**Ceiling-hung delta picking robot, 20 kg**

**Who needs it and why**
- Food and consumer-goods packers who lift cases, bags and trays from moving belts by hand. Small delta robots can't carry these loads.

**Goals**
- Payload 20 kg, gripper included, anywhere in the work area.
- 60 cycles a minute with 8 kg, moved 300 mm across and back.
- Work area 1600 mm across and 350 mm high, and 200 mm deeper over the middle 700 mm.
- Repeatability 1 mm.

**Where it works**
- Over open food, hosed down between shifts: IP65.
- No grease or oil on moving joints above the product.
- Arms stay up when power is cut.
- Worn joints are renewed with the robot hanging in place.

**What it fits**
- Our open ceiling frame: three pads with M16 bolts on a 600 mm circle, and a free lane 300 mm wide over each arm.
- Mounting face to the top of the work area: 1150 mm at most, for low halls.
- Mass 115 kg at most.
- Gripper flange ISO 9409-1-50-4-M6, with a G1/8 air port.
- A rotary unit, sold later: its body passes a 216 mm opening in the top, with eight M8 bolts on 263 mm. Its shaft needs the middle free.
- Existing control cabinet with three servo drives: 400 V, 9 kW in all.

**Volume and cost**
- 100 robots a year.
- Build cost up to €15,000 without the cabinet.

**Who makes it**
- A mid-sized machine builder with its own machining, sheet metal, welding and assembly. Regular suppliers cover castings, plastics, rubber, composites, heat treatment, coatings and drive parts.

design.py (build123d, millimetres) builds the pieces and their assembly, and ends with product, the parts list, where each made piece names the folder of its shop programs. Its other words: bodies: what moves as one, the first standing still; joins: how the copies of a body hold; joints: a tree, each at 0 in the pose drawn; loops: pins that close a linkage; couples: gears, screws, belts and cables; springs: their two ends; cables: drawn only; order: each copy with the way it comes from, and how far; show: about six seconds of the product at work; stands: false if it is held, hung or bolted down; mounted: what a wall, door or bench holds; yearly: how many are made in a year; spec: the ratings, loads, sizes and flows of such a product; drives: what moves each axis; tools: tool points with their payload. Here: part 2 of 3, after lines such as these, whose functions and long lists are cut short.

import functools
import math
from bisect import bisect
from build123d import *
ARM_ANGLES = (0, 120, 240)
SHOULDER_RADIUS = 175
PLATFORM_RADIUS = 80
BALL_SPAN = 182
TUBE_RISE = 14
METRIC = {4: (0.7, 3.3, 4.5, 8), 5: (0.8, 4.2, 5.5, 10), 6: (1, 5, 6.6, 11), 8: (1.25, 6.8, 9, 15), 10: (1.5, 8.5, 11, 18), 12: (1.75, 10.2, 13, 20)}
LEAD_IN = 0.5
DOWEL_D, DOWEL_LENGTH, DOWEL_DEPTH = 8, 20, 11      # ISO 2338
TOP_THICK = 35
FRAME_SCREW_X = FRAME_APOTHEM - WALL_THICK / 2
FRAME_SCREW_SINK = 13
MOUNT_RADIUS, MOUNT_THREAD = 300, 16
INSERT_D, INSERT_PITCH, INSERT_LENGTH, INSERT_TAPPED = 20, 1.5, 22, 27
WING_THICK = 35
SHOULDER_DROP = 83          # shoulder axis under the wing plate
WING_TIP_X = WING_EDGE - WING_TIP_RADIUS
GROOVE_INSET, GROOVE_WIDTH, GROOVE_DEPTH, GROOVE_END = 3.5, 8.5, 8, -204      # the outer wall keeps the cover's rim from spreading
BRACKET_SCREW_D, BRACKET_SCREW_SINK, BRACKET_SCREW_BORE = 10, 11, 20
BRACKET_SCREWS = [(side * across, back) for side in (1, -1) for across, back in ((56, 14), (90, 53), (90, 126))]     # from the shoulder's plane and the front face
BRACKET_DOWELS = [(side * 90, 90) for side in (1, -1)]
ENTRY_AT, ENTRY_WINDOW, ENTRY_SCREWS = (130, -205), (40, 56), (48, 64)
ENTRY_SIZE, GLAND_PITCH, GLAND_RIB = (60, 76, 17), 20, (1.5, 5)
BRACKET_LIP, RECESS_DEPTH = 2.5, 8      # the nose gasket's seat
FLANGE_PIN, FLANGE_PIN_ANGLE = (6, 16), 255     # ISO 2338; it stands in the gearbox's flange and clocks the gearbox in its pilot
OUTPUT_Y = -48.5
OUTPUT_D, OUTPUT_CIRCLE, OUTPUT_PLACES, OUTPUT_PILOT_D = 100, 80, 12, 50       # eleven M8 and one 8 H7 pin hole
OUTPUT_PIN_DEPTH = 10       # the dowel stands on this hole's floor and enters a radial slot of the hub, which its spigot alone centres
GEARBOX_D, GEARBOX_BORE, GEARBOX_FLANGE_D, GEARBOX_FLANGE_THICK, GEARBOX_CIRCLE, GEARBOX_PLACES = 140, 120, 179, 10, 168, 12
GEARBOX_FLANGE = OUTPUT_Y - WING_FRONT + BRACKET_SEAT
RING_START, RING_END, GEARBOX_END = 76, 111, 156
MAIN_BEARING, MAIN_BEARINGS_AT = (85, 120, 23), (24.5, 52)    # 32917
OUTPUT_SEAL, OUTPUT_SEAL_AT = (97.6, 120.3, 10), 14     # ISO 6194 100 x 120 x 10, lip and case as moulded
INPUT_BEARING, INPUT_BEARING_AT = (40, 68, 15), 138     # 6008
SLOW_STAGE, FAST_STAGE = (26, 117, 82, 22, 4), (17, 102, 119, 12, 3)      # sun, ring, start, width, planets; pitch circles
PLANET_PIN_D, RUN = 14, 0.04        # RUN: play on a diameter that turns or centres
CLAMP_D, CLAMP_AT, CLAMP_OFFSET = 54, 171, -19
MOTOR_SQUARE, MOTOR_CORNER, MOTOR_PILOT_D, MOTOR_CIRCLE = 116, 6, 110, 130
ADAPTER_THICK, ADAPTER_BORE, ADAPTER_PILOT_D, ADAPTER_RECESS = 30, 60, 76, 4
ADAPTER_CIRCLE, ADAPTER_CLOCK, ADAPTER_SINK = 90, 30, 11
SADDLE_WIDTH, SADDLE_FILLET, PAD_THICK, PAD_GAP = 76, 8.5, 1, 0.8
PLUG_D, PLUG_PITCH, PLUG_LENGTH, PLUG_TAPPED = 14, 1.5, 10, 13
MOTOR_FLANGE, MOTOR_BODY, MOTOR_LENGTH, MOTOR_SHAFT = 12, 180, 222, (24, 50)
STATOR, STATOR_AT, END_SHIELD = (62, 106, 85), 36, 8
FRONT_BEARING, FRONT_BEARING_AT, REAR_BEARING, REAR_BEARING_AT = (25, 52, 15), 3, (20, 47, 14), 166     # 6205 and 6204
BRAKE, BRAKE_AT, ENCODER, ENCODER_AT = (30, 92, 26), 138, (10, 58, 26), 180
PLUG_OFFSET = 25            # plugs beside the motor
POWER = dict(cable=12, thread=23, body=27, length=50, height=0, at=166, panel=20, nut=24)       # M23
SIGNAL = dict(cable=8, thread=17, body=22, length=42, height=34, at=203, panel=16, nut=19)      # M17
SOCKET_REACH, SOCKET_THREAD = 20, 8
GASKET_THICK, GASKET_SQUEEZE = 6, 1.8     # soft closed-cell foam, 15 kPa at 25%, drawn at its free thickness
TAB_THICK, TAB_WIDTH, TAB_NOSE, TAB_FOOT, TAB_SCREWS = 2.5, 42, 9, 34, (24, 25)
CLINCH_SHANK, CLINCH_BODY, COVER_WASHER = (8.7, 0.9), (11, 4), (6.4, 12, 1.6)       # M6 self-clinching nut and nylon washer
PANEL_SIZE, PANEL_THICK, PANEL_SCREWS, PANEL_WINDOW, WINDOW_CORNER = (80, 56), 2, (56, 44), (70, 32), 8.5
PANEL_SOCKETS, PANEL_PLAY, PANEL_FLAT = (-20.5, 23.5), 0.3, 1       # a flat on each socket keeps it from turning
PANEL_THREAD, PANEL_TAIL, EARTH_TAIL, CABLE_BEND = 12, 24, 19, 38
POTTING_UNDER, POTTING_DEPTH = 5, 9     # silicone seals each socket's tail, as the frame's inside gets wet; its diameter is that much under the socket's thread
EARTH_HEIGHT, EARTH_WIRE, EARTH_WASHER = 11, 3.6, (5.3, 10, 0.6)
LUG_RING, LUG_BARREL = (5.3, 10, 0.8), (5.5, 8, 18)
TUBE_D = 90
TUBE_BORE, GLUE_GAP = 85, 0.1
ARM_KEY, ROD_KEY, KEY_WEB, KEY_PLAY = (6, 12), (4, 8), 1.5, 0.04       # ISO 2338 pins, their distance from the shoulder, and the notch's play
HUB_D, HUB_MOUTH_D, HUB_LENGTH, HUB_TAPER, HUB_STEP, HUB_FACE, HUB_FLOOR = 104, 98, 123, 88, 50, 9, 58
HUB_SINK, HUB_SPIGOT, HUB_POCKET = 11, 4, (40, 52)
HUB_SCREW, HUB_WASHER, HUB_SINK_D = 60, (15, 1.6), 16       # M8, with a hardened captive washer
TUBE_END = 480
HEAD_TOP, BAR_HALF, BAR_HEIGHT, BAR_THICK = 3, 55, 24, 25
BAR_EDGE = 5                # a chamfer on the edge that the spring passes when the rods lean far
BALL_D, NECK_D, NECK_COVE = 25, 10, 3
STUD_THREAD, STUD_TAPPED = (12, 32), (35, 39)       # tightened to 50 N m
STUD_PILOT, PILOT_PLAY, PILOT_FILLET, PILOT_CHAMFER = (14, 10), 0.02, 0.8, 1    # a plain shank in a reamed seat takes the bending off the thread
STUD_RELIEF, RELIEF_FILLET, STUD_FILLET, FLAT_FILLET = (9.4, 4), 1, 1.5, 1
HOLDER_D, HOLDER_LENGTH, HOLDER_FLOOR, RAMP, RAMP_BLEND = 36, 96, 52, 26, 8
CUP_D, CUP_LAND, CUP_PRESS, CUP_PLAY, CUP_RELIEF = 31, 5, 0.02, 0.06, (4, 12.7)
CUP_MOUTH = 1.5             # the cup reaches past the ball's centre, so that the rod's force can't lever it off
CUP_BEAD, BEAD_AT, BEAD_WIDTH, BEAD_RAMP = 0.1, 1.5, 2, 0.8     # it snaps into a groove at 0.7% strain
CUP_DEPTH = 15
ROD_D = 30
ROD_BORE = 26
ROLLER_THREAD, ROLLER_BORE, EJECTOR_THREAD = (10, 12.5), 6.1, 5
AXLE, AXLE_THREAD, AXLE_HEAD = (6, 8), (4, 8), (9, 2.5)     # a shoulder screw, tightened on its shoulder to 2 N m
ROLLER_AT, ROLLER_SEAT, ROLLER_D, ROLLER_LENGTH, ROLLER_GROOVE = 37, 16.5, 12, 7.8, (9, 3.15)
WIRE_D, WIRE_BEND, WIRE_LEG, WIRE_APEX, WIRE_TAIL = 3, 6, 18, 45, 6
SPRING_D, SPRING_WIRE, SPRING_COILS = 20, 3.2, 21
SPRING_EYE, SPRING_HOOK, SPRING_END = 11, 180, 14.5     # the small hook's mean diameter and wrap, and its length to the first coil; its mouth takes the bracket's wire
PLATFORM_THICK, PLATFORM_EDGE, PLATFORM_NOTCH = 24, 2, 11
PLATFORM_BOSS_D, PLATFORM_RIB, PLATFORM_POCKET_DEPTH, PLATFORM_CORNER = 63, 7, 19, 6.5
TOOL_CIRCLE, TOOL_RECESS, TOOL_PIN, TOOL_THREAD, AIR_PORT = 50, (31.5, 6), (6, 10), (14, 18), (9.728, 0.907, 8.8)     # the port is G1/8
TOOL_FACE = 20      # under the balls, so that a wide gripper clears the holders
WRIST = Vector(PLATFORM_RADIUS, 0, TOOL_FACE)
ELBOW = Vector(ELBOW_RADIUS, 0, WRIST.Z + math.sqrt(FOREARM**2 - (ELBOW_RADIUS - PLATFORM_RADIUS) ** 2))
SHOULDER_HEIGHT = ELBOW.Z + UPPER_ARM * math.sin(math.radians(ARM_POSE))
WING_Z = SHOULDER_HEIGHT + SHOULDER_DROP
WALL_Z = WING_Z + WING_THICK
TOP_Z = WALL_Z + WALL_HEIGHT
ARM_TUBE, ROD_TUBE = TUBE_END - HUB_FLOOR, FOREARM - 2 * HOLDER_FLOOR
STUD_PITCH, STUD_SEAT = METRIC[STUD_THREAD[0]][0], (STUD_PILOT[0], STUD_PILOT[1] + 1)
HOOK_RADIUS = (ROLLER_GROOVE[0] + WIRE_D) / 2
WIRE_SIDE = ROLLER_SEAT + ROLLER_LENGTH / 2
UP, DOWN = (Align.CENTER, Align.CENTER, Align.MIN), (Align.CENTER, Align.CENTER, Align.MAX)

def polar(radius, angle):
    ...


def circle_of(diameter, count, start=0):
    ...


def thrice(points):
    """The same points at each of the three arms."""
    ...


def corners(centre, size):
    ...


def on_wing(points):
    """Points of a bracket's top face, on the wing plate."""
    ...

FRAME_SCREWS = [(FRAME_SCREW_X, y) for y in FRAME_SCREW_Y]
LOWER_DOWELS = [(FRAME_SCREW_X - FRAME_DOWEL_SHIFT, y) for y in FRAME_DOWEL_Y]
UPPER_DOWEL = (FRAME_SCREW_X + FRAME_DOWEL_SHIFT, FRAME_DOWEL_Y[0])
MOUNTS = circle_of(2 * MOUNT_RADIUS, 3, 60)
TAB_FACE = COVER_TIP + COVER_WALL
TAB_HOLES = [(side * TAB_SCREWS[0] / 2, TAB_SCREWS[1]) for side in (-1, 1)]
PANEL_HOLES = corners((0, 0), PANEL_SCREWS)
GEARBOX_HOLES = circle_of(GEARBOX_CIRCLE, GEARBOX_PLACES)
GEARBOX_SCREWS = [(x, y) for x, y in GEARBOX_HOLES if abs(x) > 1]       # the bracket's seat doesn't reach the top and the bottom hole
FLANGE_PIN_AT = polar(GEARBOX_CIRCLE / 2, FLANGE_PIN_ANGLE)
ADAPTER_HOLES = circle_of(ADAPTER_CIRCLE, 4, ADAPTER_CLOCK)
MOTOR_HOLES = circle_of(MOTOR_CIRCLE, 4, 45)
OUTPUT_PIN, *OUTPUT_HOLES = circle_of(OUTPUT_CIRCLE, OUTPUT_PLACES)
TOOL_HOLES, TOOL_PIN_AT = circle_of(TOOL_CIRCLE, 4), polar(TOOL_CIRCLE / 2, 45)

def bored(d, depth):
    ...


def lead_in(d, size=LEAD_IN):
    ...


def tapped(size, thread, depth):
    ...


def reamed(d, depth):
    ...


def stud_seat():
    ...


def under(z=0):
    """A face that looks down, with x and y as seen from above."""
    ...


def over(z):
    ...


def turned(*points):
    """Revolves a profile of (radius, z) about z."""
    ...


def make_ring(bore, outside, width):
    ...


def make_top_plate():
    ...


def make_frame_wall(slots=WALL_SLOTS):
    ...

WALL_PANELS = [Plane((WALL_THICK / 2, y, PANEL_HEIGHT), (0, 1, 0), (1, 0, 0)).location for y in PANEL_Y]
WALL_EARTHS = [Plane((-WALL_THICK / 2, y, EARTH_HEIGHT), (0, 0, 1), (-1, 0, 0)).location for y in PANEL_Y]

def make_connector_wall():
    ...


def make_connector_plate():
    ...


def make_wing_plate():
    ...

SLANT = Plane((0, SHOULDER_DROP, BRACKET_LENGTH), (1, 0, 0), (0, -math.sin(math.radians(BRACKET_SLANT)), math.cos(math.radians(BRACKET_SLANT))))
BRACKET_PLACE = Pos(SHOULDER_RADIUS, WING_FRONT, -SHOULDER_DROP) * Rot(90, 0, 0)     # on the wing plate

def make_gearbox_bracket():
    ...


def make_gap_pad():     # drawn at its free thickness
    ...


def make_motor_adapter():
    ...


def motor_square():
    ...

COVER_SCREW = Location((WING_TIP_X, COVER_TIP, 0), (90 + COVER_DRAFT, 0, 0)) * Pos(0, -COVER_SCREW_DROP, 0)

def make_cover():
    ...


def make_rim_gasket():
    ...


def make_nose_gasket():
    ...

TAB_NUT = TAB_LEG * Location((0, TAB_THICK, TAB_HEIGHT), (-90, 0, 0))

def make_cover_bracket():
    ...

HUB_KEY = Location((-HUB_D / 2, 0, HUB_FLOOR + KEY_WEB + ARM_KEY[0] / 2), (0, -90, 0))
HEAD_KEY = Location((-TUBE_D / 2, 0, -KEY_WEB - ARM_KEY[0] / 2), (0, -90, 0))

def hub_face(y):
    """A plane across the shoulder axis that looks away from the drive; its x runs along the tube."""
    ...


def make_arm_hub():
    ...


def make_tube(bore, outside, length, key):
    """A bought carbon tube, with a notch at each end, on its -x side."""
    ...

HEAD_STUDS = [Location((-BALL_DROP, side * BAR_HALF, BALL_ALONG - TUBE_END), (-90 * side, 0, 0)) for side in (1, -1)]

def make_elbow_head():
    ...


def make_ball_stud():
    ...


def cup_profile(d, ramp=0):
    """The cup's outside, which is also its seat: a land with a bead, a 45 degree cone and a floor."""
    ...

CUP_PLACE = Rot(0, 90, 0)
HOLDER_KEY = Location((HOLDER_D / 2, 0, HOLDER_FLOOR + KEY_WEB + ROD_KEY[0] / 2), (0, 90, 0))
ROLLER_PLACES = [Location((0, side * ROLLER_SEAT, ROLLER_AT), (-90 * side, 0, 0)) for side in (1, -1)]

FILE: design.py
def make_cup_holder():
    r = HOLDER_D / 2
    with BuildPart() as holder:
        with BuildSketch(Plane.XZ):
            with BuildLine():
                CenterArc((0, 0), r, -90, 90)
                Polyline((r, 0), (r, HOLDER_LENGTH - LEAD_IN), (r - LEAD_IN, HOLDER_LENGTH), (0, HOLDER_LENGTH), (0, -r))
            make_face()
        revolve(axis=Axis.Z)
        with BuildSketch(Plane.XZ) as flat:
            Polygon((CUP_MOUTH, -HOLDER_D), (HOLDER_D, -HOLDER_D), (HOLDER_D, RAMP + HOLDER_D), (CUP_MOUTH, RAMP + CUP_MOUTH), align=None)
            fillet(flat.vertices().sort_by_distance((CUP_MOUTH, RAMP, 0))[0], RAMP_BLEND)
        extrude(amount=HOLDER_D, both=True, mode=Mode.SUBTRACT)
        with BuildSketch(Plane.XY):
            Polygon((CUP_MOUTH, 0), *[(z, x) for x, z in cup_profile(CUP_D)], (-CUP_DEPTH, 0), align=None)
        revolve(axis=Axis.X, mode=Mode.SUBTRACT)
        with Locations(CUP_PLACE):      # M5: a bolt pushes a worn cup out
            bored(EJECTOR_THREAD, HOLDER_D)
        with over(HOLDER_LENGTH)([(0, 0)]):
            bored(ROD_D + 2 * GLUE_GAP, HOLDER_LENGTH - HOLDER_FLOOR)
            lead_in(ROD_D + 2 * GLUE_GAP)
        with Locations(HOLDER_KEY):
            bored(*ROD_KEY)
        with Locations(*ROLLER_PLACES):
            Cylinder(ROLLER_D / 2 + 1, ROLLER_LENGTH, align=UP, mode=Mode.SUBTRACT)
            tapped(4, *ROLLER_THREAD)
    return holder.part


def make_cup():
    with BuildPart() as cup:
        turned((0, CUP_MOUTH), *cup_profile(CUP_D + CUP_PRESS, BEAD_RAMP), (0, -CUP_DEPTH))
        Sphere((BALL_D + CUP_PLAY) / 2, mode=Mode.SUBTRACT)
        Cylinder((BALL_D + CUP_PLAY) / 2, CUP_MOUTH, align=UP, mode=Mode.SUBTRACT)
        bored(*CUP_RELIEF)
    return cup.part


def make_roller():
    root, width = ROLLER_GROOVE
    r, bore, rim = ROLLER_D / 2, ROLLER_BORE / 2, (ROLLER_LENGTH - width) / 2
    with BuildPart() as roller:
        turned((bore, 0), (r, 0), (r, rim), (root / 2, rim), (root / 2, rim + width), (r, rim + width), (r, ROLLER_LENGTH), (bore, ROLLER_LENGTH))
    return roller.part


def make_spring_bracket():
    """A wire V whose ends hook round the two rollers of a holder."""
    with BuildPart() as bracket:
        with BuildLine() as wire:
            FilletPolyline(*[(x, y, HOOK_RADIUS) for x, y in ((0, -WIRE_SIDE), (WIRE_LEG, -WIRE_SIDE), (WIRE_APEX, 0), (WIRE_LEG, WIRE_SIDE), (0, WIRE_SIDE))], radius=WIRE_BEND)
            for y in (-WIRE_SIDE, WIRE_SIDE):
                ThreePointArc((0, y, HOOK_RADIUS), (-HOOK_RADIUS, y, 0), (0, y, -HOOK_RADIUS))
                Line((0, y, -HOOK_RADIUS), (WIRE_TAIL, y, -HOOK_RADIUS))
        with BuildSketch(Plane.YZ.offset(WIRE_TAIL)):
            with Locations((-WIRE_SIDE, -HOOK_RADIUS)):
                Circle(WIRE_D / 2)
        sweep(path=wire.wire())
    return bracket.part


WIRE_HALF_ANGLE = math.atan2(WIRE_SIDE, WIRE_APEX - WIRE_LEG)
WIRE_TIP = math.hypot(WIRE_APEX - WIRE_BEND / math.sin(WIRE_HALF_ANGLE) + WIRE_BEND, HOOK_RADIUS)     # the bend's centre line, from the rollers
WIRE_TILT = math.degrees(math.asin(HOOK_RADIUS / WIRE_TIP))
SPRING_FITTED = round(BALL_SPAN - 2 * WIRE_TIP + WIRE_D + SPRING_WIRE + 0.1, 1)     # between the hooks' centre lines
SPRING_FREE = round(2 * SPRING_END + SPRING_COILS * SPRING_WIRE, 1)


def make_spring():
    """A tension spring as fitted: the coil, and at each end a shank that runs in to a small open hook."""
    r, hook, coil = (SPRING_D - SPRING_WIRE) / 2, SPRING_EYE / 2, SPRING_FITTED - 2 * SPRING_END
    turns = Edge.make_helix(coil / SPRING_COILS, coil, r, (0, 0, SPRING_END))
    turns = turns.trim(hook / turns.length, 1 - hook / turns.length)
    with BuildPart() as spring:
        with BuildLine() as wire:
            add(turns)
            for end, eye, side in ((0, hook, -1), (1, SPRING_FITTED - hook, 1)):
                Spline(turns @ end, (hook, 0, eye), tangents=(side * (turns % end), (0, 0, side)), tangent_scalars=(1.15, 1.15))
                ThreePointArc(*[(x, 0, eye + side * z) for x, z in (polar(hook, a) for a in (0, 90, SPRING_HOOK))])
        path = wire.wire()
        with BuildSketch(Plane(path @ 0, (0, -1, 0), path % 0)):
            Circle(SPRING_WIRE / 2)
        sweep(path=path)
        with Locations((0, 0, 0.01 - r / 2), (0, 0, SPRING_FITTED - 0.01 + r / 2)):     # the hooks' crowns are drawn only to the fitted length
            Box(SPRING_D, SPRING_D, r, mode=Mode.SUBTRACT)
    return spring.part


# ---------------------------------------------------------------- platform

PLATFORM_REACH = PLATFORM_RADIUS + PLATFORM_THICK / 2
PLATFORM_STUDS = [Rot(0, 0, a) * Location((PLATFORM_RADIUS, side * BAR_HALF, 0), (-90 * side, 0, 0)) for a in ARM_ANGLES for side in (1, -1)]


def platform_outline():
    root = BAR_HALF * math.tan(math.radians(30))
    with BuildSketch() as outline:
        Polygon(*thrice([(PLATFORM_REACH, -BAR_HALF), (PLATFORM_REACH, BAR_HALF), (root, BAR_HALF)]), align=None)
        fillet(outline.vertices().sort_by_distance((0, 0, 0))[:3], PLATFORM_NOTCH)
    return outline.sketch


def platform_pockets():
    side, end = BAR_HALF - PLATFORM_RIB, PLATFORM_RADIUS - PLATFORM_THICK / 2
    with BuildSketch() as pockets:
        for angle in ARM_ANGLES:
            points = [(PLATFORM_RIB / 2 / math.sin(math.radians(60)) + x, y) for x, y in ((0, 0), (side * math.tan(math.radians(30)), -side), (side * math.tan(math.radians(30)), side))]
            Polygon(points[0], points[1], (end, -side), (end, side), points[2], align=None, rotation=angle)
        Circle(PLATFORM_BOSS_D / 2, mode=Mode.SUBTRACT)
        fillet(pockets.vertices(), PLATFORM_CORNER)
    return pockets.sketch


def make_platform():
    half = PLATFORM_THICK / 2
    with BuildPart() as platform:
        extrude(platform_outline(), half, both=True)
        for side, size in ((1, BAR_EDGE), (-1, PLATFORM_EDGE)):
            chamfer([e for e in platform.edges() if e.length > 1.9 * BAR_HALF and side * e.center().Z > half - 0.1], size)
        extrude(Pos(0, 0, half) * platform_pockets(), PLATFORM_POCKET_DEPTH, dir=(0, 0, -1), mode=Mode.SUBTRACT)
        Cylinder(PLATFORM_BOSS_D / 2, TOOL_FACE, align=DOWN)
        with Locations(*PLATFORM_STUDS):
            stud_seat()
        with under(-TOOL_FACE)([(0, 0)]):
            bored(*TOOL_RECESS)
            lead_in(TOOL_RECESS[0])
            bored(AIR_PORT[0], TOOL_FACE + half)
        with under(-TOOL_FACE)(TOOL_HOLES):
            tapped(6, *TOOL_THREAD)
        with under(-TOOL_FACE)([TOOL_PIN_AT]):
            reamed(*TOOL_PIN)
    return platform.part


# ---------------------------------------------------------------- bought gearbox: z from its output face toward the motor

def orbit(stage):
    sun, ring, _, _, count = stage
    return circle_of((sun + ring) / 2, count)


def make_gearbox_housing():
    r, flange, back = (GEARBOX_D - RUN) / 2, GEARBOX_FLANGE_D / 2, GEARBOX_FLANGE + GEARBOX_FLANGE_THICK
    bore, gap = GEARBOX_BORE / 2, (MAIN_BEARINGS_AT[0] + MAIN_BEARING[2], MAIN_BEARINGS_AT[1])
    with BuildPart() as housing:
        turned((bore, OUTPUT_SEAL_AT - 0.5), (r - 1, OUTPUT_SEAL_AT - 0.5), (r, OUTPUT_SEAL_AT + 0.5), (r, GEARBOX_FLANGE), (flange, GEARBOX_FLANGE), (flange, back), (r, back), (r, RING_START), (bore, RING_START),
               (bore, gap[1]), (bore - 4, gap[1]), (bore - 4, gap[0]), (bore, gap[0]))
        with over(back)(GEARBOX_HOLES):
            bored(METRIC[6][2], GEARBOX_FLANGE_THICK)
        with over(back)([FLANGE_PIN_AT]):
            bored(FLANGE_PIN[0], GEARBOX_FLANGE_THICK)
    return housing.part


def make_input_housing():
    slow, fast, (_, seat, width) = SLOW_STAGE[1] / 2, FAST_STAGE[1] / 2, INPUT_BEARING
    wall, pilot, lip = INPUT_BEARING_AT - 3, (ADAPTER_PILOT_D - RUN) / 2, GEARBOX_END + ADAPTER_RECESS - 0.5
    with BuildPart() as housing:
        turned((fast, RING_END), (slow + 6, RING_END), (slow + 6, RING_END + 4), (slow + 2, RING_END + 8), (slow + 2, GEARBOX_END), (pilot, GEARBOX_END), (pilot, lip - LEAD_IN), (pilot - LEAD_IN, lip),
               (seat / 2 - 4, lip), (seat / 2 - 4, INPUT_BEARING_AT + width), (seat / 2, INPUT_BEARING_AT + width), (seat / 2, wall), (fast, wall))
        with over(GEARBOX_END)(ADAPTER_HOLES):
            bored(6, 14)
    return housing.part


def make_output_carrier():
    _, ring, start, width, _ = SLOW_STAGE
    r, journal, first = (OUTPUT_D - RUN) / 2, (MAIN_BEARING[0] - RUN) / 2, MAIN_BEARINGS_AT[0]
    last = MAIN_BEARINGS_AT[1] + MAIN_BEARING[2]
    with BuildPart() as carrier:
        turned((0, 6), (OUTPUT_PILOT_D / 2, 6), (OUTPUT_PILOT_D / 2, LEAD_IN), (OUTPUT_PILOT_D / 2 + LEAD_IN, 0), (r - LEAD_IN, 0), (r, LEAD_IN), (r, first - 0.05), (journal, first - 0.05),
               (journal, last + 0.05), (r, last + 0.05), (r, start - 0.5), (0, start - 0.5), (0, last), (journal - 8, last), (journal - 8, first + 3), (0, first + 3))
        with over(start - 0.5)(orbit(SLOW_STAGE)):
            Cylinder(PLANET_PIN_D / 2, width + 1, align=UP)
        with over(start - 0.5)([(0, 0)]):
            bored(8 + RUN, start - last)
        with under()(OUTPUT_HOLES):
            bored(8, 15)
        with under()([OUTPUT_PIN]):
            bored(DOWEL_D, OUTPUT_PIN_DEPTH)
    return carrier.part


def make_output_seal():
    lip, case, width = OUTPUT_SEAL[0] / 2, OUTPUT_SEAL[1] / 2, OUTPUT_SEAL[2]
    with BuildPart() as seal:
        turned((lip + 2.5, 0), (case, 0), (case, width), (case - 2, width), (case - 2, 2.5), (lip + 4.5, 2.5), (lip + 4.5, width - 1), (lip + 1.5, width - 1), (lip, width - 2.5), (lip, width - 3.5), (lip + 2.5, 3))
    return seal.part


def make_planet(stage):     # drawn at its pitch circle
    sun, ring, _, width, _ = stage
    return make_ring(PLANET_PIN_D + RUN, (ring - sun) / 2 - 0.2, width)


def make_middle_carrier():
    """The first stage's carrier, in one with the second stage's sun."""
    sun, _, start, width, _ = SLOW_STAGE
    plate, face = FAST_STAGE[1] / 2 - 8, FAST_STAGE[2] - 0.5
    with BuildPart() as carrier:
        turned((4 + RUN / 2, start - 0.4), (sun / 2, start - 0.4), (sun / 2, RING_END), (plate, RING_END), (plate, face), (4 + RUN / 2, face))
        with over(face)(orbit(FAST_STAGE)):
            Cylinder(PLANET_PIN_D / 2, FAST_STAGE[3] + 1, align=UP)
    return carrier.part


CLAMP_SCREW = Location((CLAMP_OFFSET, -9, CLAMP_AT), (90, 0, 0))


def make_input_shaft():
    """The first sun and the slit hub that grips the motor's shaft."""
    sun, _, start, _, _ = FAST_STAGE
    journal, end, floor = (INPUT_BEARING[0] - RUN) / 2, CLAMP_AT + 10, GEARBOX_END + ADAPTER_THICK - MOTOR_SHAFT[1] - 1
    seat = INPUT_BEARING_AT - 0.05, INPUT_BEARING_AT + INPUT_BEARING[2] + 0.05
    with BuildPart() as shaft:
        turned((0, RING_START), (4, RING_START), (4, start - 0.4), (sun / 2, start - 0.4), (sun / 2, floor - 2.5), (journal + 3, floor - 2.5), (journal + 3, seat[0]), (journal, seat[0]), (journal, seat[1]),
               (journal + 3, seat[1]), (journal + 3, CLAMP_AT - 10), (CLAMP_D / 2, CLAMP_AT - 10), (CLAMP_D / 2, end), (MOTOR_SHAFT[0] / 2 + LEAD_IN, end), (MOTOR_SHAFT[0] / 2, end - LEAD_IN),
               (MOTOR_SHAFT[0] / 2, floor), (0, floor))
        with Locations((0, 0, seat[1] + 3)):
            Box(CLAMP_D, 2, CLAMP_D, align=(Align.MAX, Align.CENTER, Align.MIN), mode=Mode.SUBTRACT)
        with Locations(CLAMP_SCREW):
            Cylinder(METRIC[6][3] / 2, CLAMP_D, align=UP, mode=Mode.SUBTRACT)
            bored(METRIC[6][2], 9)
            bored(6, CLAMP_D)
    return shaft.part


# ---------------------------------------------------------------- bought servo motor: z from its flange toward the encoder

def plug_place(plug):
    """The mouth of a socket on the motor; z points the way the plug comes from."""
    return Location((-MOTOR_SQUARE / 2 - PLUG_OFFSET, plug["height"], plug["at"] - SOCKET_REACH), (180, 0, 0))


def motor_body(relief):
    with BuildSketch() as body:
        add(motor_square())
        with Locations(*circle_of(MOTOR_CIRCLE + relief, 4, 45)):
            RectangleRounded(1.6 * relief, 1.6 * relief, 8, mode=Mode.SUBTRACT)
    return body.sketch


def motor_socket(plug):
    """An angled round socket on the motor's side."""
    with Locations(Location((-MOTOR_SQUARE / 2 + 1, plug["height"], plug["at"]), (0, -90, 0))):
        Box(plug["thread"] + 2, plug["thread"] + 2, 4, align=UP)
        Cylinder(plug["thread"] / 2 - 1, PLUG_OFFSET + 1, align=UP)
    with Locations(plug_place(plug)):
        Cylinder(plug["thread"] / 2, SOCKET_REACH + plug["thread"] / 2, align=DOWN)
        bored(plug["thread"] - 5, SOCKET_THREAD)
        with Locations((plug["thread"] / 2 - 2.5, 0, 0)):
            Box(2, 2, SOCKET_THREAD, align=DOWN, mode=Mode.SUBTRACT)    # keyway


def make_motor_housing():
    (_, front, front_width), (_, rear, _) = FRONT_BEARING, REAR_BEARING
    with BuildPart() as housing:
        extrude(motor_square(), MOTOR_FLANGE)
        extrude(motor_body(20), MOTOR_BODY)
        turned((0, 0), (0, -3.5), ((MOTOR_PILOT_D - RUN) / 2 - LEAD_IN, -3.5), ((MOTOR_PILOT_D - RUN) / 2, -3), ((MOTOR_PILOT_D - RUN) / 2, 0))
        motor_socket(POWER)
        with over(MOTOR_BODY)([(0, 0)]):
            bored(FRONT_BEARING[0] + 2, MOTOR_BODY + 4)
            bored(rear, MOTOR_BODY - FRONT_BEARING_AT)
        with over(REAR_BEARING_AT - 2)([(0, 0)]):
            bored(STATOR[1], REAR_BEARING_AT - 2 - FRONT_BEARING_AT - front_width)
            bored(front, REAR_BEARING_AT - 2 - FRONT_BEARING_AT)
        for seat, start, end in ((front, END_SHIELD, STATOR_AT), (rear, BRAKE_AT, MOTOR_BODY - END_SHIELD)):     # the end shields are thin round their bearings
            add(Pos(0, 0, start) * make_ring(seat + END_SHIELD, STATOR[1], end - start), mode=Mode.SUBTRACT)
        with over(MOTOR_FLANGE)(MOTOR_HOLES):
            bored(METRIC[8][2], MOTOR_FLANGE)
    return housing.part


def make_encoder_cap():
    with BuildPart() as cap:
        extrude(Pos(0, 0, MOTOR_BODY) * motor_body(20), MOTOR_LENGTH - MOTOR_BODY)
        chamfer(cap.edges().group_by(Axis.Z)[-1], 2)
        motor_socket(SIGNAL)
        with under(MOTOR_BODY)([(0, 0)]):
            bored(STATOR[1], MOTOR_LENGTH - MOTOR_BODY - 4)
    return cap.part


def make_motor_rotor():
    shaft, front, rear = MOTOR_SHAFT[0] / 2, (FRONT_BEARING[0] - RUN) / 2, (REAR_BEARING[0] - RUN) / 2
    core, hub, stub = STATOR[0] / 2 - 0.7, (BRAKE[0] - RUN) / 2, (ENCODER[0] - RUN) / 2
    seats = FRONT_BEARING_AT + FRONT_BEARING[2] + 0.05, REAR_BEARING_AT - 0.05
    with BuildPart() as rotor:
        turned((0, -MOTOR_SHAFT[1]), (shaft - 1, -MOTOR_SHAFT[1]), (shaft, 1 - MOTOR_SHAFT[1]), (shaft, 0), (front, 0), (front, seats[0]), (front + 3, seats[0]), (front + 3, STATOR_AT + 8), (core, STATOR_AT + 8),
               (core, STATOR_AT + STATOR[2] - 8), (hub, STATOR_AT + STATOR[2] - 8), (hub, seats[1] - 1), (rear + 3, seats[1] - 1), (rear + 3, seats[1]), (rear, seats[1]), (rear, ENCODER_AT - 0.5), (stub, ENCODER_AT - 0.5),
               (stub, ENCODER_AT + ENCODER[2] - 4), (0, ENCODER_AT + ENCODER[2] - 4))
    return rotor.part


# ---------------------------------------------------------------- bought fittings

def make_plug(plug):
    """A keyed round plug with its union nut; z = 0 on the socket's mouth."""
    thread, body = plug["thread"] / 2, plug["body"] / 2
    with BuildPart() as part:
        turned((0, 1 - SOCKET_THREAD), (thread - 2.6, 1 - SOCKET_THREAD), (thread - 2.6, 0), (thread, 0), (thread, -SOCKET_THREAD), (body, -SOCKET_THREAD), (body, 8), (body - 2, 10),
               (body - 2, plug["length"] - 8), (plug["cable"] / 2 + 2, plug["length"]), (plug["cable"] / 2, plug["length"]), (plug["cable"] / 2, plug["length"] - 12), (0, plug["length"] - 12))
        with Locations((thread - 2.6, 0, 0)):
            Box(1.6, 1.6, SOCKET_THREAD - 1, align=DOWN)    # key
    return part.part


EARTH_OUTLET = Location((POWER["panel"] / 2, 0, -EARTH_TAIL), (0, 90, 0))       # the power socket's earth wire leaves toward the window's middle


def make_panel_socket(plug):
    """A base connector; z = 0 on its plate, and the cabinet's cable comes from +z."""
    thread, panel = plug["thread"] / 2, plug["panel"] / 2
    with BuildPart() as part:
        turned((0, 6), (thread - 2.5, 6), (thread - 2.5, 16), (thread, 16), (thread, 3), (thread + 2, 3), (thread + 2, 0), (panel, 0), (panel, -PANEL_THREAD), (panel - 1.5, -PANEL_THREAD),
               (panel - 1.5, -PANEL_TAIL), (plug["cable"] / 2, -PANEL_TAIL), (plug["cable"] / 2, -PANEL_THREAD), (0, -PANEL_THREAD))
        with Locations((thread - 2.5, 0, 16)):
            Box(2, 2, SOCKET_THREAD, align=DOWN, mode=Mode.SUBTRACT)
        with Locations((0, panel - PANEL_FLAT, 0)):
            Box(2 * panel, panel, PANEL_THREAD, align=(Align.CENTER, Align.MIN, Align.MAX), mode=Mode.SUBTRACT)
        with under(-PANEL_TAIL)([(0, 0)]):
            bored(2 * panel - POTTING_UNDER, POTTING_DEPTH)
        if plug is POWER:
            with Locations(EARTH_OUTLET):
                bored(EARTH_WIRE, panel)
    return part.part


def make_socket_seal(plug):
    """The silicone in a base connector's tail, round its cable and earth wire; z = 0 on the connector's plate."""
    with BuildPart() as seal:
        with under(-PANEL_TAIL)([(0, 0)]):
            Cylinder((plug["panel"] - POTTING_UNDER) / 2, POTTING_DEPTH, align=DOWN)
            bored(plug["cable"], POTTING_DEPTH)
        if plug is POWER:
            with Locations(EARTH_OUTLET):
                bored(EARTH_WIRE, plug["panel"] / 2)
    return seal.part


POWER_GLAND, SIGNAL_GLAND, BLANK_GLAND = (-GLAND_PITCH / 2, -GLAND_PITCH / 2), (GLAND_PITCH / 2, -GLAND_PITCH / 2), (0, GLAND_PITCH / 2)


def gland_ribs(mode, shift=0):
    """The rails on which the glands slide into the frame."""
    with Locations(*[(side * GLAND_PITCH - shift, 0, ENTRY_SIZE[2] / 2) for side in (-1, 1)]):
        Box(2 * GLAND_RIB[0], 2 * GLAND_PITCH, GLAND_RIB[1], mode=mode)


def make_entry_frame():
    with BuildPart() as frame:
        with BuildSketch():
            RectangleRounded(*ENTRY_SIZE[:2], 5)
            Rectangle(2 * GLAND_PITCH, 2 * GLAND_PITCH, mode=Mode.SUBTRACT)
            with Locations(*corners((0, 0), ENTRY_SCREWS)):
                Circle(METRIC[5][2] / 2, mode=Mode.SUBTRACT)
        extrude(amount=ENTRY_SIZE[2])
        gland_ribs(Mode.ADD)
    return frame.part


def make_gland(place, cable=0):
    with BuildPart() as gland:
        Box(GLAND_PITCH if cable else 2 * GLAND_PITCH, GLAND_PITCH, ENTRY_SIZE[2], align=UP)
        gland_ribs(Mode.SUBTRACT, place[0])
        if cable:
            Hole(cable / 2)
    return gland.part


def make_socket_screw(d, length):
    head = {5: 8.5, 6: 10, 8: 13, 10: 16, 12: 18}[d] / 2
    with BuildPart() as screw:
        turned((0, -length), (d / 2 - 0.6, -length), (d / 2, 0.6 - length), (d / 2, 0), (head, 0), (head, 0.9 * d), (head - 0.1 * d, d), (0, d))
        with BuildSketch(Plane.XY.offset(d)):
            RegularPolygon({5: 4, 6: 5, 8: 6, 10: 8, 12: 10}[d] / 2, 6, major_radius=False)
        extrude(amount=-0.55 * d, mode=Mode.SUBTRACT)
    return screw.part


def make_hub_screw():
    """A socket screw with its captive washer; z = 0 under the washer."""
    across, thick = HUB_WASHER
    with BuildPart() as screw:
        add(Pos(0, 0, thick) * make_socket_screw(8, HUB_SCREW))
        Cylinder(across / 2, thick, align=UP)
    return screw.part


def make_shoulder_screw():
    """z = 0 on the shoulder's end, which bears on the work."""
    (d, length), (axle, long), (head, high) = AXLE_THREAD, AXLE, AXLE_HEAD
    with BuildPart() as screw:
        turned((0, -length), (d / 2 - 0.5, -length), (d / 2, 0.5 - length), (d / 2, 0), (axle / 2, 0), (axle / 2, long), (head / 2, long),
               (head / 2, long + high - 0.8), (head / 2 - 0.8, long + high), (0, long + high))
        with BuildSketch(Plane.XY.offset(long + high)):
            RegularPolygon(1.5, 6, major_radius=False)
        extrude(amount=-high, mode=Mode.SUBTRACT)
    return screw.part


def make_button_screw(d, length):
    head, high, key = {6: (10.5, 3.3, 4)}[d]
    with BuildPart() as screw:
        with BuildSketch(Plane.XZ):
            with BuildLine():
                Polyline((0.65 * key, high), (0, high), (0, -length), (d / 2 - 0.5, -length), (d / 2, 0.5 - length), (d / 2, 0), (head / 2, 0), (head / 2, 0.15 * high))
                RadiusArc((0.65 * key, high), (head / 2, 0.15 * high), 0.55 * head)
            make_face()
        revolve(axis=Axis.Z)
        with BuildSketch(Plane.XY.offset(high)):
            RegularPolygon(key / 2, 6, major_radius=False)
        extrude(amount=-0.6 * high, mode=Mode.SUBTRACT)
    return screw.part


def make_screw_plug():
    with BuildPart() as plug:
        turned((0, -PLUG_LENGTH), (PLUG_D / 2 - 1, -PLUG_LENGTH), (PLUG_D / 2, 1 - PLUG_LENGTH), (PLUG_D / 2, 0), (9.5, 0), (9.5, 3), (0, 3))
        with BuildSketch(Plane.XY.offset(3)):
            RegularPolygon(3, 6, major_radius=False)
        extrude(amount=-7, mode=Mode.SUBTRACT)
    return plug.part


def make_lock_nut(plug):
    with BuildPart() as nut:
        with BuildSketch():
            RegularPolygon(plug["nut"] / 2, 6, major_radius=False, rotation=30)
            Circle(plug["panel"] / 2, mode=Mode.SUBTRACT)
        extrude(amount=4)
    return nut.part


def make_clinch_nut():
    (shank, sunk), (body, high) = CLINCH_SHANK, CLINCH_BODY
    with BuildPart() as nut:
        turned((3, -sunk), (shank / 2, -sunk), (shank / 2, 0), (body / 2, 0), (body / 2, high), (3, high))
    return nut.part


def make_earth_lug():
    """A crimped ring lug; its barrel lies along +x."""
    (bore, ring, thick), (barrel, start, end) = LUG_RING, LUG_BARREL
    with BuildPart() as lug:
        with BuildSketch():
            Circle(ring / 2)
            Rectangle(start + 1, EARTH_WIRE, align=(Align.MIN, Align.CENTER))
            Circle(bore / 2, mode=Mode.SUBTRACT)
        extrude(amount=thick)
        with Locations(Location((end, 0, barrel / 2), (0, 90, 0))):
            Cylinder(barrel / 2, end - start, align=DOWN)
            bored(EARTH_WIRE, end - start - 2)
    return lug.part


def make_dowel(d, length):
    with BuildPart() as dowel:
        Cylinder(d / 2, length, align=UP)
        chamfer(dowel.edges().filter_by(GeomType.CIRCLE), d / 10)
    return dowel.part


# ---------------------------------------------------------------- places

ARMS = [Rot(0, 0, a) for a in ARM_ANGLES]
WINGS = [arm * Pos(0, 0, WING_Z) for arm in ARMS]
BRACKETS = [wing * BRACKET_PLACE for wing in WINGS]
GEARBOXES = [arm * Pos(SHOULDER_RADIUS, OUTPUT_Y, SHOULDER_HEIGHT) * Rot(90, 0, 0) for arm in ARMS]
OUTPUTS = [gearbox * Rot(0, 0, TUBE_RISE) for gearbox in GEARBOXES]
ADAPTERS = [gearbox * Pos(0, 0, GEARBOX_END) for gearbox in GEARBOXES]
MOTORS = [adapter * Pos(0, 0, ADAPTER_THICK) for adapter in ADAPTERS]
HUBS = [arm * Pos(SHOULDER_RADIUS, 0, SHOULDER_HEIGHT) * Rot(0, -TUBE_RISE, 0) * Plane((0, 0, 0), (0, 0, 1), (1, 0, 0)).location for arm in ARMS]
HEADS = [hub * Pos(0, 0, TUBE_END) for hub in HUBS]
PLATFORM = Pos(0, 0, WRIST.Z)
ENTRIES = [wing * Pos(*ENTRY_AT, WING_THICK) for wing in WINGS]
WALLS = [arm * Pos(FRAME_SCREW_X, 0, WALL_Z) for arm in ARMS]
PANELS, EARTHS = [[WALLS[1] * place for place in places] for places in (WALL_PANELS, WALL_EARTHS)]
TABS = [wing * Pos(WING_TIP_X, TAB_FACE, 0) * Rot(0, 180, 0) for wing in WINGS]
POWER_SOCKET, SIGNAL_SOCKET = [Pos(x, 0, PANEL_THICK) for x in PANEL_SOCKETS]
# Twelve holders: for each arm and each side, the one at the elbow and the one at the platform.
HOLDERS = [arm * Plane(ball + Vector(0, side * BALL_SPAN / 2, 0), (0, -side, 0), other - ball).location
           for arm in ARMS for side in (-1, 1) for ball, other in ((ELBOW, WRIST), (WRIST, ELBOW))]
SPRING_HOLDERS = [HOLDERS[4 * arm + end] for arm in range(3) for end in range(2)]
WIRE_PLACE = Pos(0, 0, ROLLER_AT) * Rot(0, WIRE_TILT, 0)
SPRING_PLACE = Pos((BALL_SPAN + SPRING_FITTED) / 2, 0, ROLLER_AT) * Rot(0, -90, 0)


def copies(piece, frames, *spots, z=0):
    """One copy at each spot of each frame; a spot is a location or a point at height z."""
    return [frame * (spot if isinstance(spot, Location) else Pos(*spot, z)) * piece for frame in frames for spot in spots or [(0, 0)]]


if __name__ == "__main__":
    dowel, cover = make_dowel(DOWEL_D, DOWEL_LENGTH), make_cover()
    assembly = Compound(children=[
        WINGS[0] * make_wing_plate(),  # Wing plate-1
        *copies(make_frame_wall(), WALLS[::2]),  # Frame wall
        WALLS[1] * make_connector_wall(),  # Connector wall-1
        Pos(0, 0, TOP_Z) * make_top_plate(),  # Top plate-1
        *copies(make_ring(MOUNT_THREAD, INSERT_D, INSERT_LENGTH), ARMS[:1], *MOUNTS, z=TOP_Z + TOP_THICK - INSERT_LENGTH - 0.5),  # Mounting insert
        *copies(make_socket_screw(12, 120), ARMS, *FRAME_SCREWS, z=TOP_Z + TOP_THICK - FRAME_SCREW_SINK),  # Frame screw
        *copies(dowel, ARMS, *LOWER_DOWELS, z=WALL_Z - DOWEL_DEPTH),  # Dowel
        *copies(dowel, ARMS, UPPER_DOWEL, z=TOP_Z - DOWEL_DEPTH),  # Dowel
        *copies(dowel, ARMS, *on_wing(BRACKET_DOWELS), z=WING_Z - DOWEL_DEPTH),  # Dowel
        *copies(make_gearbox_bracket(), BRACKETS),  # Gearbox bracket
        *copies(make_socket_screw(10, 40), WINGS, *on_wing(BRACKET_SCREWS), z=WING_THICK - BRACKET_SCREW_SINK),  # Bracket screw
        *copies(make_gearbox_housing(), GEARBOXES),  # Gearbox housing
        *copies(make_ring(SLOW_STAGE[1], GEARBOX_D, RING_END - RING_START), GEARBOXES, z=RING_START),  # Ring gear
        *copies(make_input_housing(), GEARBOXES),  # Input housing

        *copies(make_output_seal(), GEARBOXES, z=OUTPUT_SEAL_AT),  # Output seal
        *copies(make_ring(*MAIN_BEARING), GEARBOXES, *[Pos(0, 0, z) for z in MAIN_BEARINGS_AT]),  # Output bearing
        *copies(make_ring(*INPUT_BEARING), GEARBOXES, z=INPUT_BEARING_AT),  # Input bearing
        *copies(make_output_carrier(), OUTPUTS),  # Output carrier
        *copies(make_planet(SLOW_STAGE), OUTPUTS, *orbit(SLOW_STAGE), z=SLOW_STAGE[2]),  # Slow planet
        *copies(make_middle_carrier(), GEARBOXES),  # Middle carrier
        *copies(make_planet(FAST_STAGE), GEARBOXES, *orbit(FAST_STAGE), z=FAST_STAGE[2]),  # Fast planet
        *copies(make_input_shaft(), GEARBOXES),  # Input shaft
        *copies(make_socket_screw(6, 20), GEARBOXES, CLAMP_SCREW),  # Clamp screw
        *copies(make_socket_screw(6, 25), GEARBOXES, *GEARBOX_SCREWS, z=GEARBOX_FLANGE + GEARBOX_FLANGE_THICK),  # Gearbox screw
        *copies(make_dowel(*FLANGE_PIN), GEARBOXES, FLANGE_PIN_AT, z=GEARBOX_FLANGE + GEARBOX_FLANGE_THICK - FLANGE_PIN[1]),  # Gearbox dowel
        *copies(make_motor_adapter(), ADAPTERS),  # Motor adapter
        *copies(make_gap_pad(), ADAPTERS, Location(((MOTOR_SQUARE - SADDLE_WIDTH) / 2, SHOULDER_DROP - PAD_GAP, ADAPTER_THICK / 2), (-90, 0, 0))),  # Gap pad
        *copies(make_socket_screw(6, 30), ADAPTERS, *ADAPTER_HOLES, z=ADAPTER_THICK - ADAPTER_SINK),  # Adapter screw
        *copies(make_screw_plug(), GEARBOXES, Location((CLAMP_OFFSET, -MOTOR_SQUARE / 2, CLAMP_AT), (90, 0, 0))),  # Screw plug
        *copies(make_motor_housing(), MOTORS),  # Motor housing
        *copies(make_encoder_cap(), MOTORS),  # Encoder cap
        *copies(make_ring(*STATOR), MOTORS, z=STATOR_AT),  # Motor stator
        *copies(make_motor_rotor(), MOTORS),  # Motor rotor
        *copies(make_ring(*FRONT_BEARING), MOTORS, z=FRONT_BEARING_AT),  # Motor front bearing
        *copies(make_ring(*REAR_BEARING), MOTORS, z=REAR_BEARING_AT),  # Motor rear bearing
        *copies(make_ring(*BRAKE), MOTORS, z=BRAKE_AT),  # Brake
        *copies(make_ring(*ENCODER), MOTORS, z=ENCODER_AT),  # Encoder
        *copies(make_socket_screw(8, 25), MOTORS, *MOTOR_HOLES, z=MOTOR_FLANGE),  # Motor screw
        *copies(make_plug(POWER), MOTORS, plug_place(POWER)),  # Power plug
        *copies(make_plug(SIGNAL), MOTORS, plug_place(SIGNAL)),  # Encoder plug
        *copies(make_entry_frame(), ENTRIES),  # Cable entry plate
        *copies(make_gland(POWER_GLAND, POWER["cable"]), ENTRIES, POWER_GLAND),  # Power gland
        *copies(make_gland(SIGNAL_GLAND, SIGNAL["cable"]), ENTRIES, SIGNAL_GLAND),  # Encoder gland
        *copies(make_gland(BLANK_GLAND), ENTRIES, BLANK_GLAND),  # Blank gland
        *copies(make_socket_screw(5, 25), ENTRIES, *corners((0, 0), ENTRY_SCREWS), z=ENTRY_SIZE[2]),  # Entry screw
        *copies(make_ring(*EARTH_WASHER), EARTHS),  # Earth washer
        *copies(make_earth_lug(), EARTHS, z=EARTH_WASHER[2]),  # Earth lug
        *copies(make_socket_screw(5, 10), EARTHS, z=EARTH_WASHER[2] + LUG_RING[2]),  # Earth screw
        *copies(make_connector_plate(), PANELS),  # Connector plate
        *copies(make_socket_screw(5, 10), PANELS, *PANEL_HOLES, z=PANEL_THICK),  # Plate screw
        *copies(make_panel_socket(POWER), PANELS, POWER_SOCKET),  # Power socket
        *copies(make_panel_socket(SIGNAL), PANELS, SIGNAL_SOCKET),  # Encoder socket
        *copies(make_lock_nut(POWER), PANELS, POWER_SOCKET * Pos(0, 0, -PANEL_THICK - 4)),  # Power socket nut
        *copies(make_lock_nut(SIGNAL), PANELS, SIGNAL_SOCKET * Pos(0, 0, -PANEL_THICK - 4)),  # Encoder socket nut
        *copies(make_socket_seal(POWER), PANELS, POWER_SOCKET),  # Power socket seal
        *copies(make_socket_seal(SIGNAL), PANELS, SIGNAL_SOCKET),  # Encoder socket seal
        *copies(make_cover_bracket(), TABS),  # Cover bracket
        *copies(make_clinch_nut(), TABS, TAB_NUT),  # Cover nut
        *copies(make_socket_screw(5, 10), TABS, *TAB_HOLES, z=TAB_THICK),  # Foot screw
        *copies(make_rim_gasket(), WINGS, z=GROOVE_DEPTH - GASKET_THICK),  # Rim gasket
        *copies(make_nose_gasket(), BRACKETS, SLANT.offset(-RECESS_DEPTH).location),  # Nose gasket
        *copies(cover, WINGS[:1]),  # Clear cover
        *copies(cover, WINGS[1:]),  # White cover
        *copies(make_ring(*COVER_WASHER), WINGS, COVER_SCREW),  # Cover washer
        *copies(make_button_screw(6, 10), WINGS, COVER_SCREW * Pos(0, 0, COVER_WASHER[2])),  # Cover screw
        *copies(make_arm_hub(), HUBS),  # Arm hub
        *copies(dowel, OUTPUTS, OUTPUT_PIN, z=OUTPUT_PIN_DEPTH - DOWEL_LENGTH),  # Hub dowel
        *copies(make_hub_screw(), [hub * hub_face(HUB_SINK - HUB_FACE).location for hub in HUBS], *OUTPUT_HOLES),  # Hub screw
        *copies(make_tube(TUBE_BORE, TUBE_D, ARM_TUBE, ARM_KEY[0]), HUBS, z=HUB_FLOOR),  # Arm tube
        *copies(make_dowel(*ARM_KEY), HUBS, *[place * Pos(0, 0, -ARM_KEY[1]) for place in (HUB_KEY, Pos(0, 0, TUBE_END) * HEAD_KEY)]),  # Arm key
        *copies(make_elbow_head(), HEADS),  # Elbow head
        *copies(stud := make_ball_stud(), HEADS, *HEAD_STUDS),  # Ball stud
        PLATFORM * make_platform(),  # Platform-1
        *copies(stud, [PLATFORM], *PLATFORM_STUDS),  # Ball stud
        *copies(make_tube(ROD_BORE, ROD_D, ROD_TUBE, ROD_KEY[0]), HOLDERS[::2], Location((0, 0, HOLDER_FLOOR), (0, 0, 180))),  # Rod tube
        *copies(make_cup_holder(), HOLDERS),  # Cup holder
        *copies(make_dowel(*ROD_KEY), HOLDERS, HOLDER_KEY * Pos(0, 0, -ROD_KEY[1])),  # Rod key
        *copies(make_cup(), HOLDERS, CUP_PLACE),  # Cup
        *copies(make_roller(), HOLDERS, *ROLLER_PLACES),  # Roller
        *copies(make_shoulder_screw(), HOLDERS, *ROLLER_PLACES),  # Roller screw
        *copies(make_spring_bracket(), HOLDERS, WIRE_PLACE),  # Spring bracket
        *copies(make_spring(), SPRING_HOLDERS, SPRING_PLACE),  # Spring
    ])


# ---------------------------------------------------------------- product

def spot(place, *point):
    return [round(v, 3) for v in (place * Pos(*(point or (0, 0, 0)))).position]


def way(place, *direction):
    return [round(v, 6) for v in (place * Pos(*(direction or (0, 0, 1)))).position - place.position]


def named(piece, index, each=1):
    """The copies of a piece that belong to one arm, rod or holder."""
    return [f"{piece}-{index * each + k + 1}" for k in range(each)]


def thread(male, d, pitch, start, end):
    return {"male": male, "d": d, "pitch": pitch, "from": list(start), "to": list(end)}


def made(folder, material, finish, **more):
    return {"folder": folder, "material": material, "finish": finish, **more}


def bought(name, material, finish, grams, **more):
    return {"bought": name, "material": material, "finish": finish, "grams": grams, **more}


def socket_thread(plug):
    return [thread(True, plug["thread"], 1, spot(plug_place(plug)), spot(plug_place(plug), 0, 0, -SOCKET_THREAD))]


ALUMINIUM, GREY, BLACK = "aluminium 6061-T6", "#454442 anodised aluminium", "#2b2b2d anodised aluminium"
GEARBOX = "planetary gearbox, two stages, 38.5:1, size 140 with flange output and a 6 H7 pin hole, 950 N m peak, 1650 N m emergency stop, lash 3 arcminutes at most, IP65"
MOTOR = "AC servo motor 3 kW 400 V 9.55 N m 3000 rpm with 24 V brake, PTC thermal protector and 17-bit absolute encoder, IP65"
ENTRY = "split cable entry plate with slide-in glands for 12 and 8 mm and a blank, IP65"
PIECES = {
    "Wing plate": made("wing_plate", ALUMINIUM, GREY),
    "Frame wall": made("frame_wall", ALUMINIUM, GREY),
    "Connector wall": made("connector_wall", ALUMINIUM, GREY),
    "Top plate": made("top_plate", ALUMINIUM, GREY),
    "Gearbox bracket": made("gearbox_bracket", ALUMINIUM, GREY),
    "Motor adapter": made("motor_adapter", ALUMINIUM, "aluminium"),
    "Clear cover": made("cover", "PC", "clear"),
    "White cover": made("cover", "PC", "white plastic"),
    "Cover bracket": made("cover_bracket", "stainless steel 304", "stainless steel"),
    "Rim gasket": made("rim_gasket", "foam", "black rubber"),
    "Nose gasket": made("nose_gasket", "foam", "black rubber"),
    "Connector plate": made("connector_plate", "aluminium 5052-H32", GREY),
    "Arm hub": made("arm_hub", ALUMINIUM, BLACK),
    "Elbow head": made("elbow_head", ALUMINIUM, BLACK),
    # The bar comes quenched and tempered, with a yield of 600 MPa; ball and neck are then induction hardened.
    "Ball stud": made("ball_stud", "stainless steel 420", "stainless steel", threads=[thread(True, STUD_THREAD[0], STUD_PITCH, (0, 0, -STUD_PILOT[1] - STUD_RELIEF[1]), (0, 0, -STUD_THREAD[1]))]),
    "Cup holder": made("cup_holder", ALUMINIUM, "#4a4a4a anodised aluminium"),
    "Cup": made("cup", "acetal (POM)", "#6a5aa8 plastic"),
    "Roller": made("roller", "acetal (POM)", "#d8d8dc plastic"),
    "Spring bracket": made("spring_bracket", "stainless spring steel 301", "stainless steel"),
    "Spring": made("spring", "stainless spring steel 301", "stainless steel", flexible=True),
    "Platform": made("platform", ALUMINIUM, "#6e665e anodised aluminium"),
    "Arm tube": bought(f"carbon fibre tube {TUBE_D} x {TUBE_BORE}, ends ground to {ARM_TUBE} +-0.05 and notched", "carbon fibre", "#9a989c plastic", 450),
    "Rod tube": bought(f"carbon fibre tube {ROD_D} x {ROD_BORE}, ends ground to {ROD_TUBE} +-0.05 and notched", "carbon fibre", "#808082 plastic", 270),
    "Gearbox housing": bought(GEARBOX, "steel", "steel", 2780),
    "Ring gear": bought(GEARBOX, "steel", "#4a48b0 paint", 1280),
    "Input housing": bought(GEARBOX, "aluminium", "aluminium", 700, threads=[thread(False, 6, 1, (x, y, GEARBOX_END), (x, y, GEARBOX_END - 14)) for x, y in ADAPTER_HOLES]),
    "Output seal": bought(GEARBOX, "rubber NBR", "black rubber", 40),
    "Output bearing": bought(GEARBOX, "steel", "steel", 770),
    "Input bearing": bought(GEARBOX, "steel", "steel", 190),
    "Output carrier": bought(GEARBOX, "steel", "steel", 2710, threads=[thread(False, 8, 1.25, (x, y, 0), (x, y, 15)) for x, y in OUTPUT_HOLES]),
    "Slow planet": bought(GEARBOX, "steel", "steel", 250),
    "Middle carrier": bought(GEARBOX, "steel", "steel", 500),
    "Fast planet": bought(GEARBOX, "steel", "steel", 120),
    "Input shaft": bought(GEARBOX, "steel", "steel", 540, threads=[thread(False, 6, 1, (CLAMP_OFFSET, 1, CLAMP_AT), (CLAMP_OFFSET, 16, CLAMP_AT))]),
    "Motor housing": bought(MOTOR, "aluminium", "black paint", 1900, threads=socket_thread(POWER)),
    "Encoder cap": bought(MOTOR, "aluminium", "black paint", 450, threads=socket_thread(SIGNAL)),
    "Motor stator": bought(MOTOR, "steel", "copper", 3400),
    "Motor rotor": bought(MOTOR, "steel", "steel", 2300),
    "Motor front bearing": bought(MOTOR, "steel", "steel", 130),
    "Motor rear bearing": bought(MOTOR, "steel", "steel", 110),
    "Brake": bought(MOTOR, "steel", "blackened steel", 1000),
    "Encoder": bought(MOTOR, "plastic", "black plastic", 110),
    "Power plug": bought("M23 power plug, 8 poles, 630 V 30 A, keyed", "brass", "nickel", 130, threads=[thread(False, POWER["thread"], 1, (0, 0, 0), (0, 0, -SOCKET_THREAD))]),
    "Encoder plug": bought("M17 signal plug, 12 poles, keyed", "brass", "nickel", 70, threads=[thread(False, SIGNAL["thread"], 1, (0, 0, 0), (0, 0, -SOCKET_THREAD))]),
    "Power socket": bought("M23 power panel socket, 8 poles, 630 V 30 A, keyed", "brass", "blackened steel", 70, threads=[thread(True, POWER["panel"], 1.5, (0, 0, 0), (0, 0, -PANEL_THREAD))]),
    "Encoder socket": bought("M17 signal panel socket, 12 poles, keyed", "brass", "blackened steel", 40, threads=[thread(True, SIGNAL["panel"], 1.5, (0, 0, 0), (0, 0, -PANEL_THREAD))]),
    "Power socket nut": bought("lock nut M20 x 1.5", "brass", "nickel", 6, threads=[thread(False, POWER["panel"], 1.5, (0, 0, 0), (0, 0, 4))]),
    "Encoder socket nut": bought("lock nut M16 x 1.5", "brass", "nickel", 4, threads=[thread(False, SIGNAL["panel"], 1.5, (0, 0, 0), (0, 0, 4))]),
    "Power socket seal": bought("two-part potting silicone, neutral cure, 0.6 ml", "silicone", "grey rubber", 0.7),
    "Encoder socket seal": bought("two-part potting silicone, neutral cure, 0.4 ml", "silicone", "grey rubber", 0.5),
    "Cable entry plate": bought(ENTRY, "PA6", "black plastic", 55),
    "Power gland": bought(ENTRY, "TPE", "grey rubber", 6),
    "Encoder gland": bought(ENTRY, "TPE", "grey rubber", 7),
    "Blank gland": bought(ENTRY, "TPE", "grey rubber", 15),
    "Mounting insert": bought("threaded insert M16, outside M20 x 1.5", "stainless steel", "stainless steel", 20,
                              threads=[thread(True, INSERT_D, INSERT_PITCH, (0, 0, INSERT_LENGTH), (0, 0, 0)), thread(False, MOUNT_THREAD, 2, (0, 0, INSERT_LENGTH), (0, 0, 0))]),
    "Screw plug": bought("screw plug DIN 908 M14 x 1.5", "steel", "zinc steel", 16, threads=[thread(True, PLUG_D, PLUG_PITCH, (0, 0, 0), (0, 0, -PLUG_LENGTH))]),
    "Frame screw": {"bought": "ISO4762 M12x120", "finish": "blackened steel"},
    "Bracket screw": {"bought": "ISO4762 M10x40", "finish": "blackened steel"},
    # At 37 N m the eleven hold 1300 N m by friction, at the low end of their preload.
    "Hub screw": bought(f"socket screw M8x{HUB_SCREW} class 12.9, zinc flake coated, with captive hardened washer", "steel", "zinc flake steel", 30, threads=[thread(True, 8, 1.25, (0, 0, HUB_WASHER[1] + 28 - HUB_SCREW), (0, 0, HUB_WASHER[1] - HUB_SCREW))]),
    "Motor screw": {"bought": "ISO4762 M8x25"},
    # At 15 N m the ten hold 1250 N m by friction, at the low end of their preload; the dowel only clocks the housing.
    "Gearbox screw": {"bought": "ISO4762 M6x25 12.9"},
    "Gearbox dowel": {"bought": "ISO2338 6x16"},
    "Gap pad": bought("thermal gap pad 76 x 30 x 1, 6 W/m K, self-adhesive", "silicone", "grey rubber", 7),
    "Clamp screw": {"bought": "ISO4762 M6x20"},
    "Adapter screw": {"bought": "ISO4762 M6x30"},
    "Entry screw": {"bought": "ISO4762 M5x25"},
    "Foot screw": {"bought": "ISO4762 M5x10"},
    "Plate screw": {"bought": "ISO4762 M5x10"},
    "Cover screw": {"bought": "ISO7380 M6x10", "finish": "blackened steel"},
    "Cover washer": {"bought": "NYLON M6"},
    "Cover nut": {"bought": "CLINCH M6", "material": "hardened stainless steel", "finish": "stainless steel"},      # the age-hardened A286 kind, made for stainless sheet
    "Earth screw": {"bought": "ISO4762 M5x10", "finish": "zinc steel"},
    "Earth washer": bought("serrated lock washer DIN 6798 A 5.3", "steel", "zinc steel", 0.3),
    "Earth lug": bought("ring lug M5 for 2.5 mm2", "copper", "nickel", 2),
    "Roller screw": bought("low-head socket shoulder screw, shoulder 6 x 8, thread M4 x 8, A2-70", "stainless steel", "stainless steel", 3.6, threads=[thread(True, AXLE_THREAD[0], 0.7, (0, 0, 0), (0, 0, -AXLE_THREAD[1]))]),
    "Arm key": {"bought": "ISO2338 6x12", "finish": "stainless steel"},
    "Rod key": {"bought": "ISO2338 4x8", "finish": "stainless steel"},
    "Dowel": {"bought": "ISO2338 8x20"},
    "Hub dowel": {"bought": "ISO2338 8x20"},
}
PIECES["Elbow head"]["threads"] = [thread(False, STUD_THREAD[0], STUD_PITCH, spot(p, 0, 0, -STUD_PILOT[1] - 2), spot(p, 0, 0, -STUD_TAPPED[0])) for p in HEAD_STUDS]
PIECES["Platform"]["threads"] = [thread(False, STUD_THREAD[0], STUD_PITCH, spot(p, 0, 0, -STUD_PILOT[1] - 2), spot(p, 0, 0, -STUD_TAPPED[0])) for p in PLATFORM_STUDS]

GEARBOX_CASE = (("Gearbox housing", 1), ("Ring gear", 1), ("Input housing", 1), ("Output seal", 1), ("Output bearing", 2), ("Input bearing", 1))
GEARBOX_WORKS = (("Output carrier", 1), ("Slow planet", SLOW_STAGE[4]), ("Middle carrier", 1), ("Fast planet", FAST_STAGE[4]), ("Input shaft", 1))
MOTOR_PARTS = ("Motor housing", "Encoder cap", "Motor stator", "Motor rotor", "Motor front bearing", "Motor rear bearing", "Brake", "Encoder")


def all_of(index, *pieces):
    return [copy for piece in pieces for copy in named(*((piece, index) if isinstance(piece, str) else (piece[0], index, piece[1])))]


def put(names, direction, travel):
    return {"put": names, "from": direction, "travel": travel}


# The leads' ways across the frame, from each drive's glands to its window: a point over the wing plate and a heading, with x toward the rear wall.
# Power leads run level with the sockets and encoder leads cross over them; the middle stays free for a rotary axis.
FRAME_WAYS = {
    "power": ([((-214, 22, 54), 30), ((-125, 73, 54), 30), ((-50, 93.5, 53), 0)], [((120, -177, 54), 90), ((158, -134.5, 53), 0)], [((164, 207, 53), -6)]),
    "signal": ([((-228, 14, 71), 45), ((-150, 84, 71), 36), ((0, 137.5, 62), 0)], [((140, -175, 71), 90), ((140, -137, 71), 90)], [((152, 245, 52), 20)])}


def cable_run(i, plug, gland, socket, ways):
    """From a motor's plug, over the adapter, up through the wing plate and its gland, and across the frame to the base connector."""
    wing, (x, y, _), tail = WINGS[i], Vector(ENTRY_AT) + Vector(gland), PANELS[i] * socket * Pos(0, 0, -PANEL_TAIL)
    start, low, floor = MOTORS[i] * plug_place(plug) * Pos(0, 0, plug["length"]), -16, ARMS[1] * Pos(0, 0, WALL_Z)
    ends, ahead = (Vector(spot(start)), Vector(spot(wing, x, y - CABLE_BEND, low))), Vector(way(start))
    chord = (ends[1] - ends[0]).normalized()
    s_bend = [spot(Pos((ends[0] + ends[1]) / 2)), way(Pos(), *(chord * 2 * chord.dot(ahead) - ahead))]       # where its two arcs meet
    points = [(spot(start, 0, 0, -10), way(start)), (spot(start), way(start)), s_bend, (spot(Pos(ends[1])), way(start)),
              (spot(wing, x, y, low + CABLE_BEND), way(wing)), (spot(wing, x, y, WING_THICK + ENTRY_SIZE[2]), way(wing)),
              *[(spot(floor, *at), way(floor, *polar(1, heading), 0)) for at, heading in FRAME_WAYS[ways][i]], (spot(tail), way(tail)), (spot(tail, 0, 0, 10), way(tail))]
    return {"d": plug["cable"], "finish": "orange rubber" if plug is POWER else "green rubber", "through": [["base", *point] for point in points]}
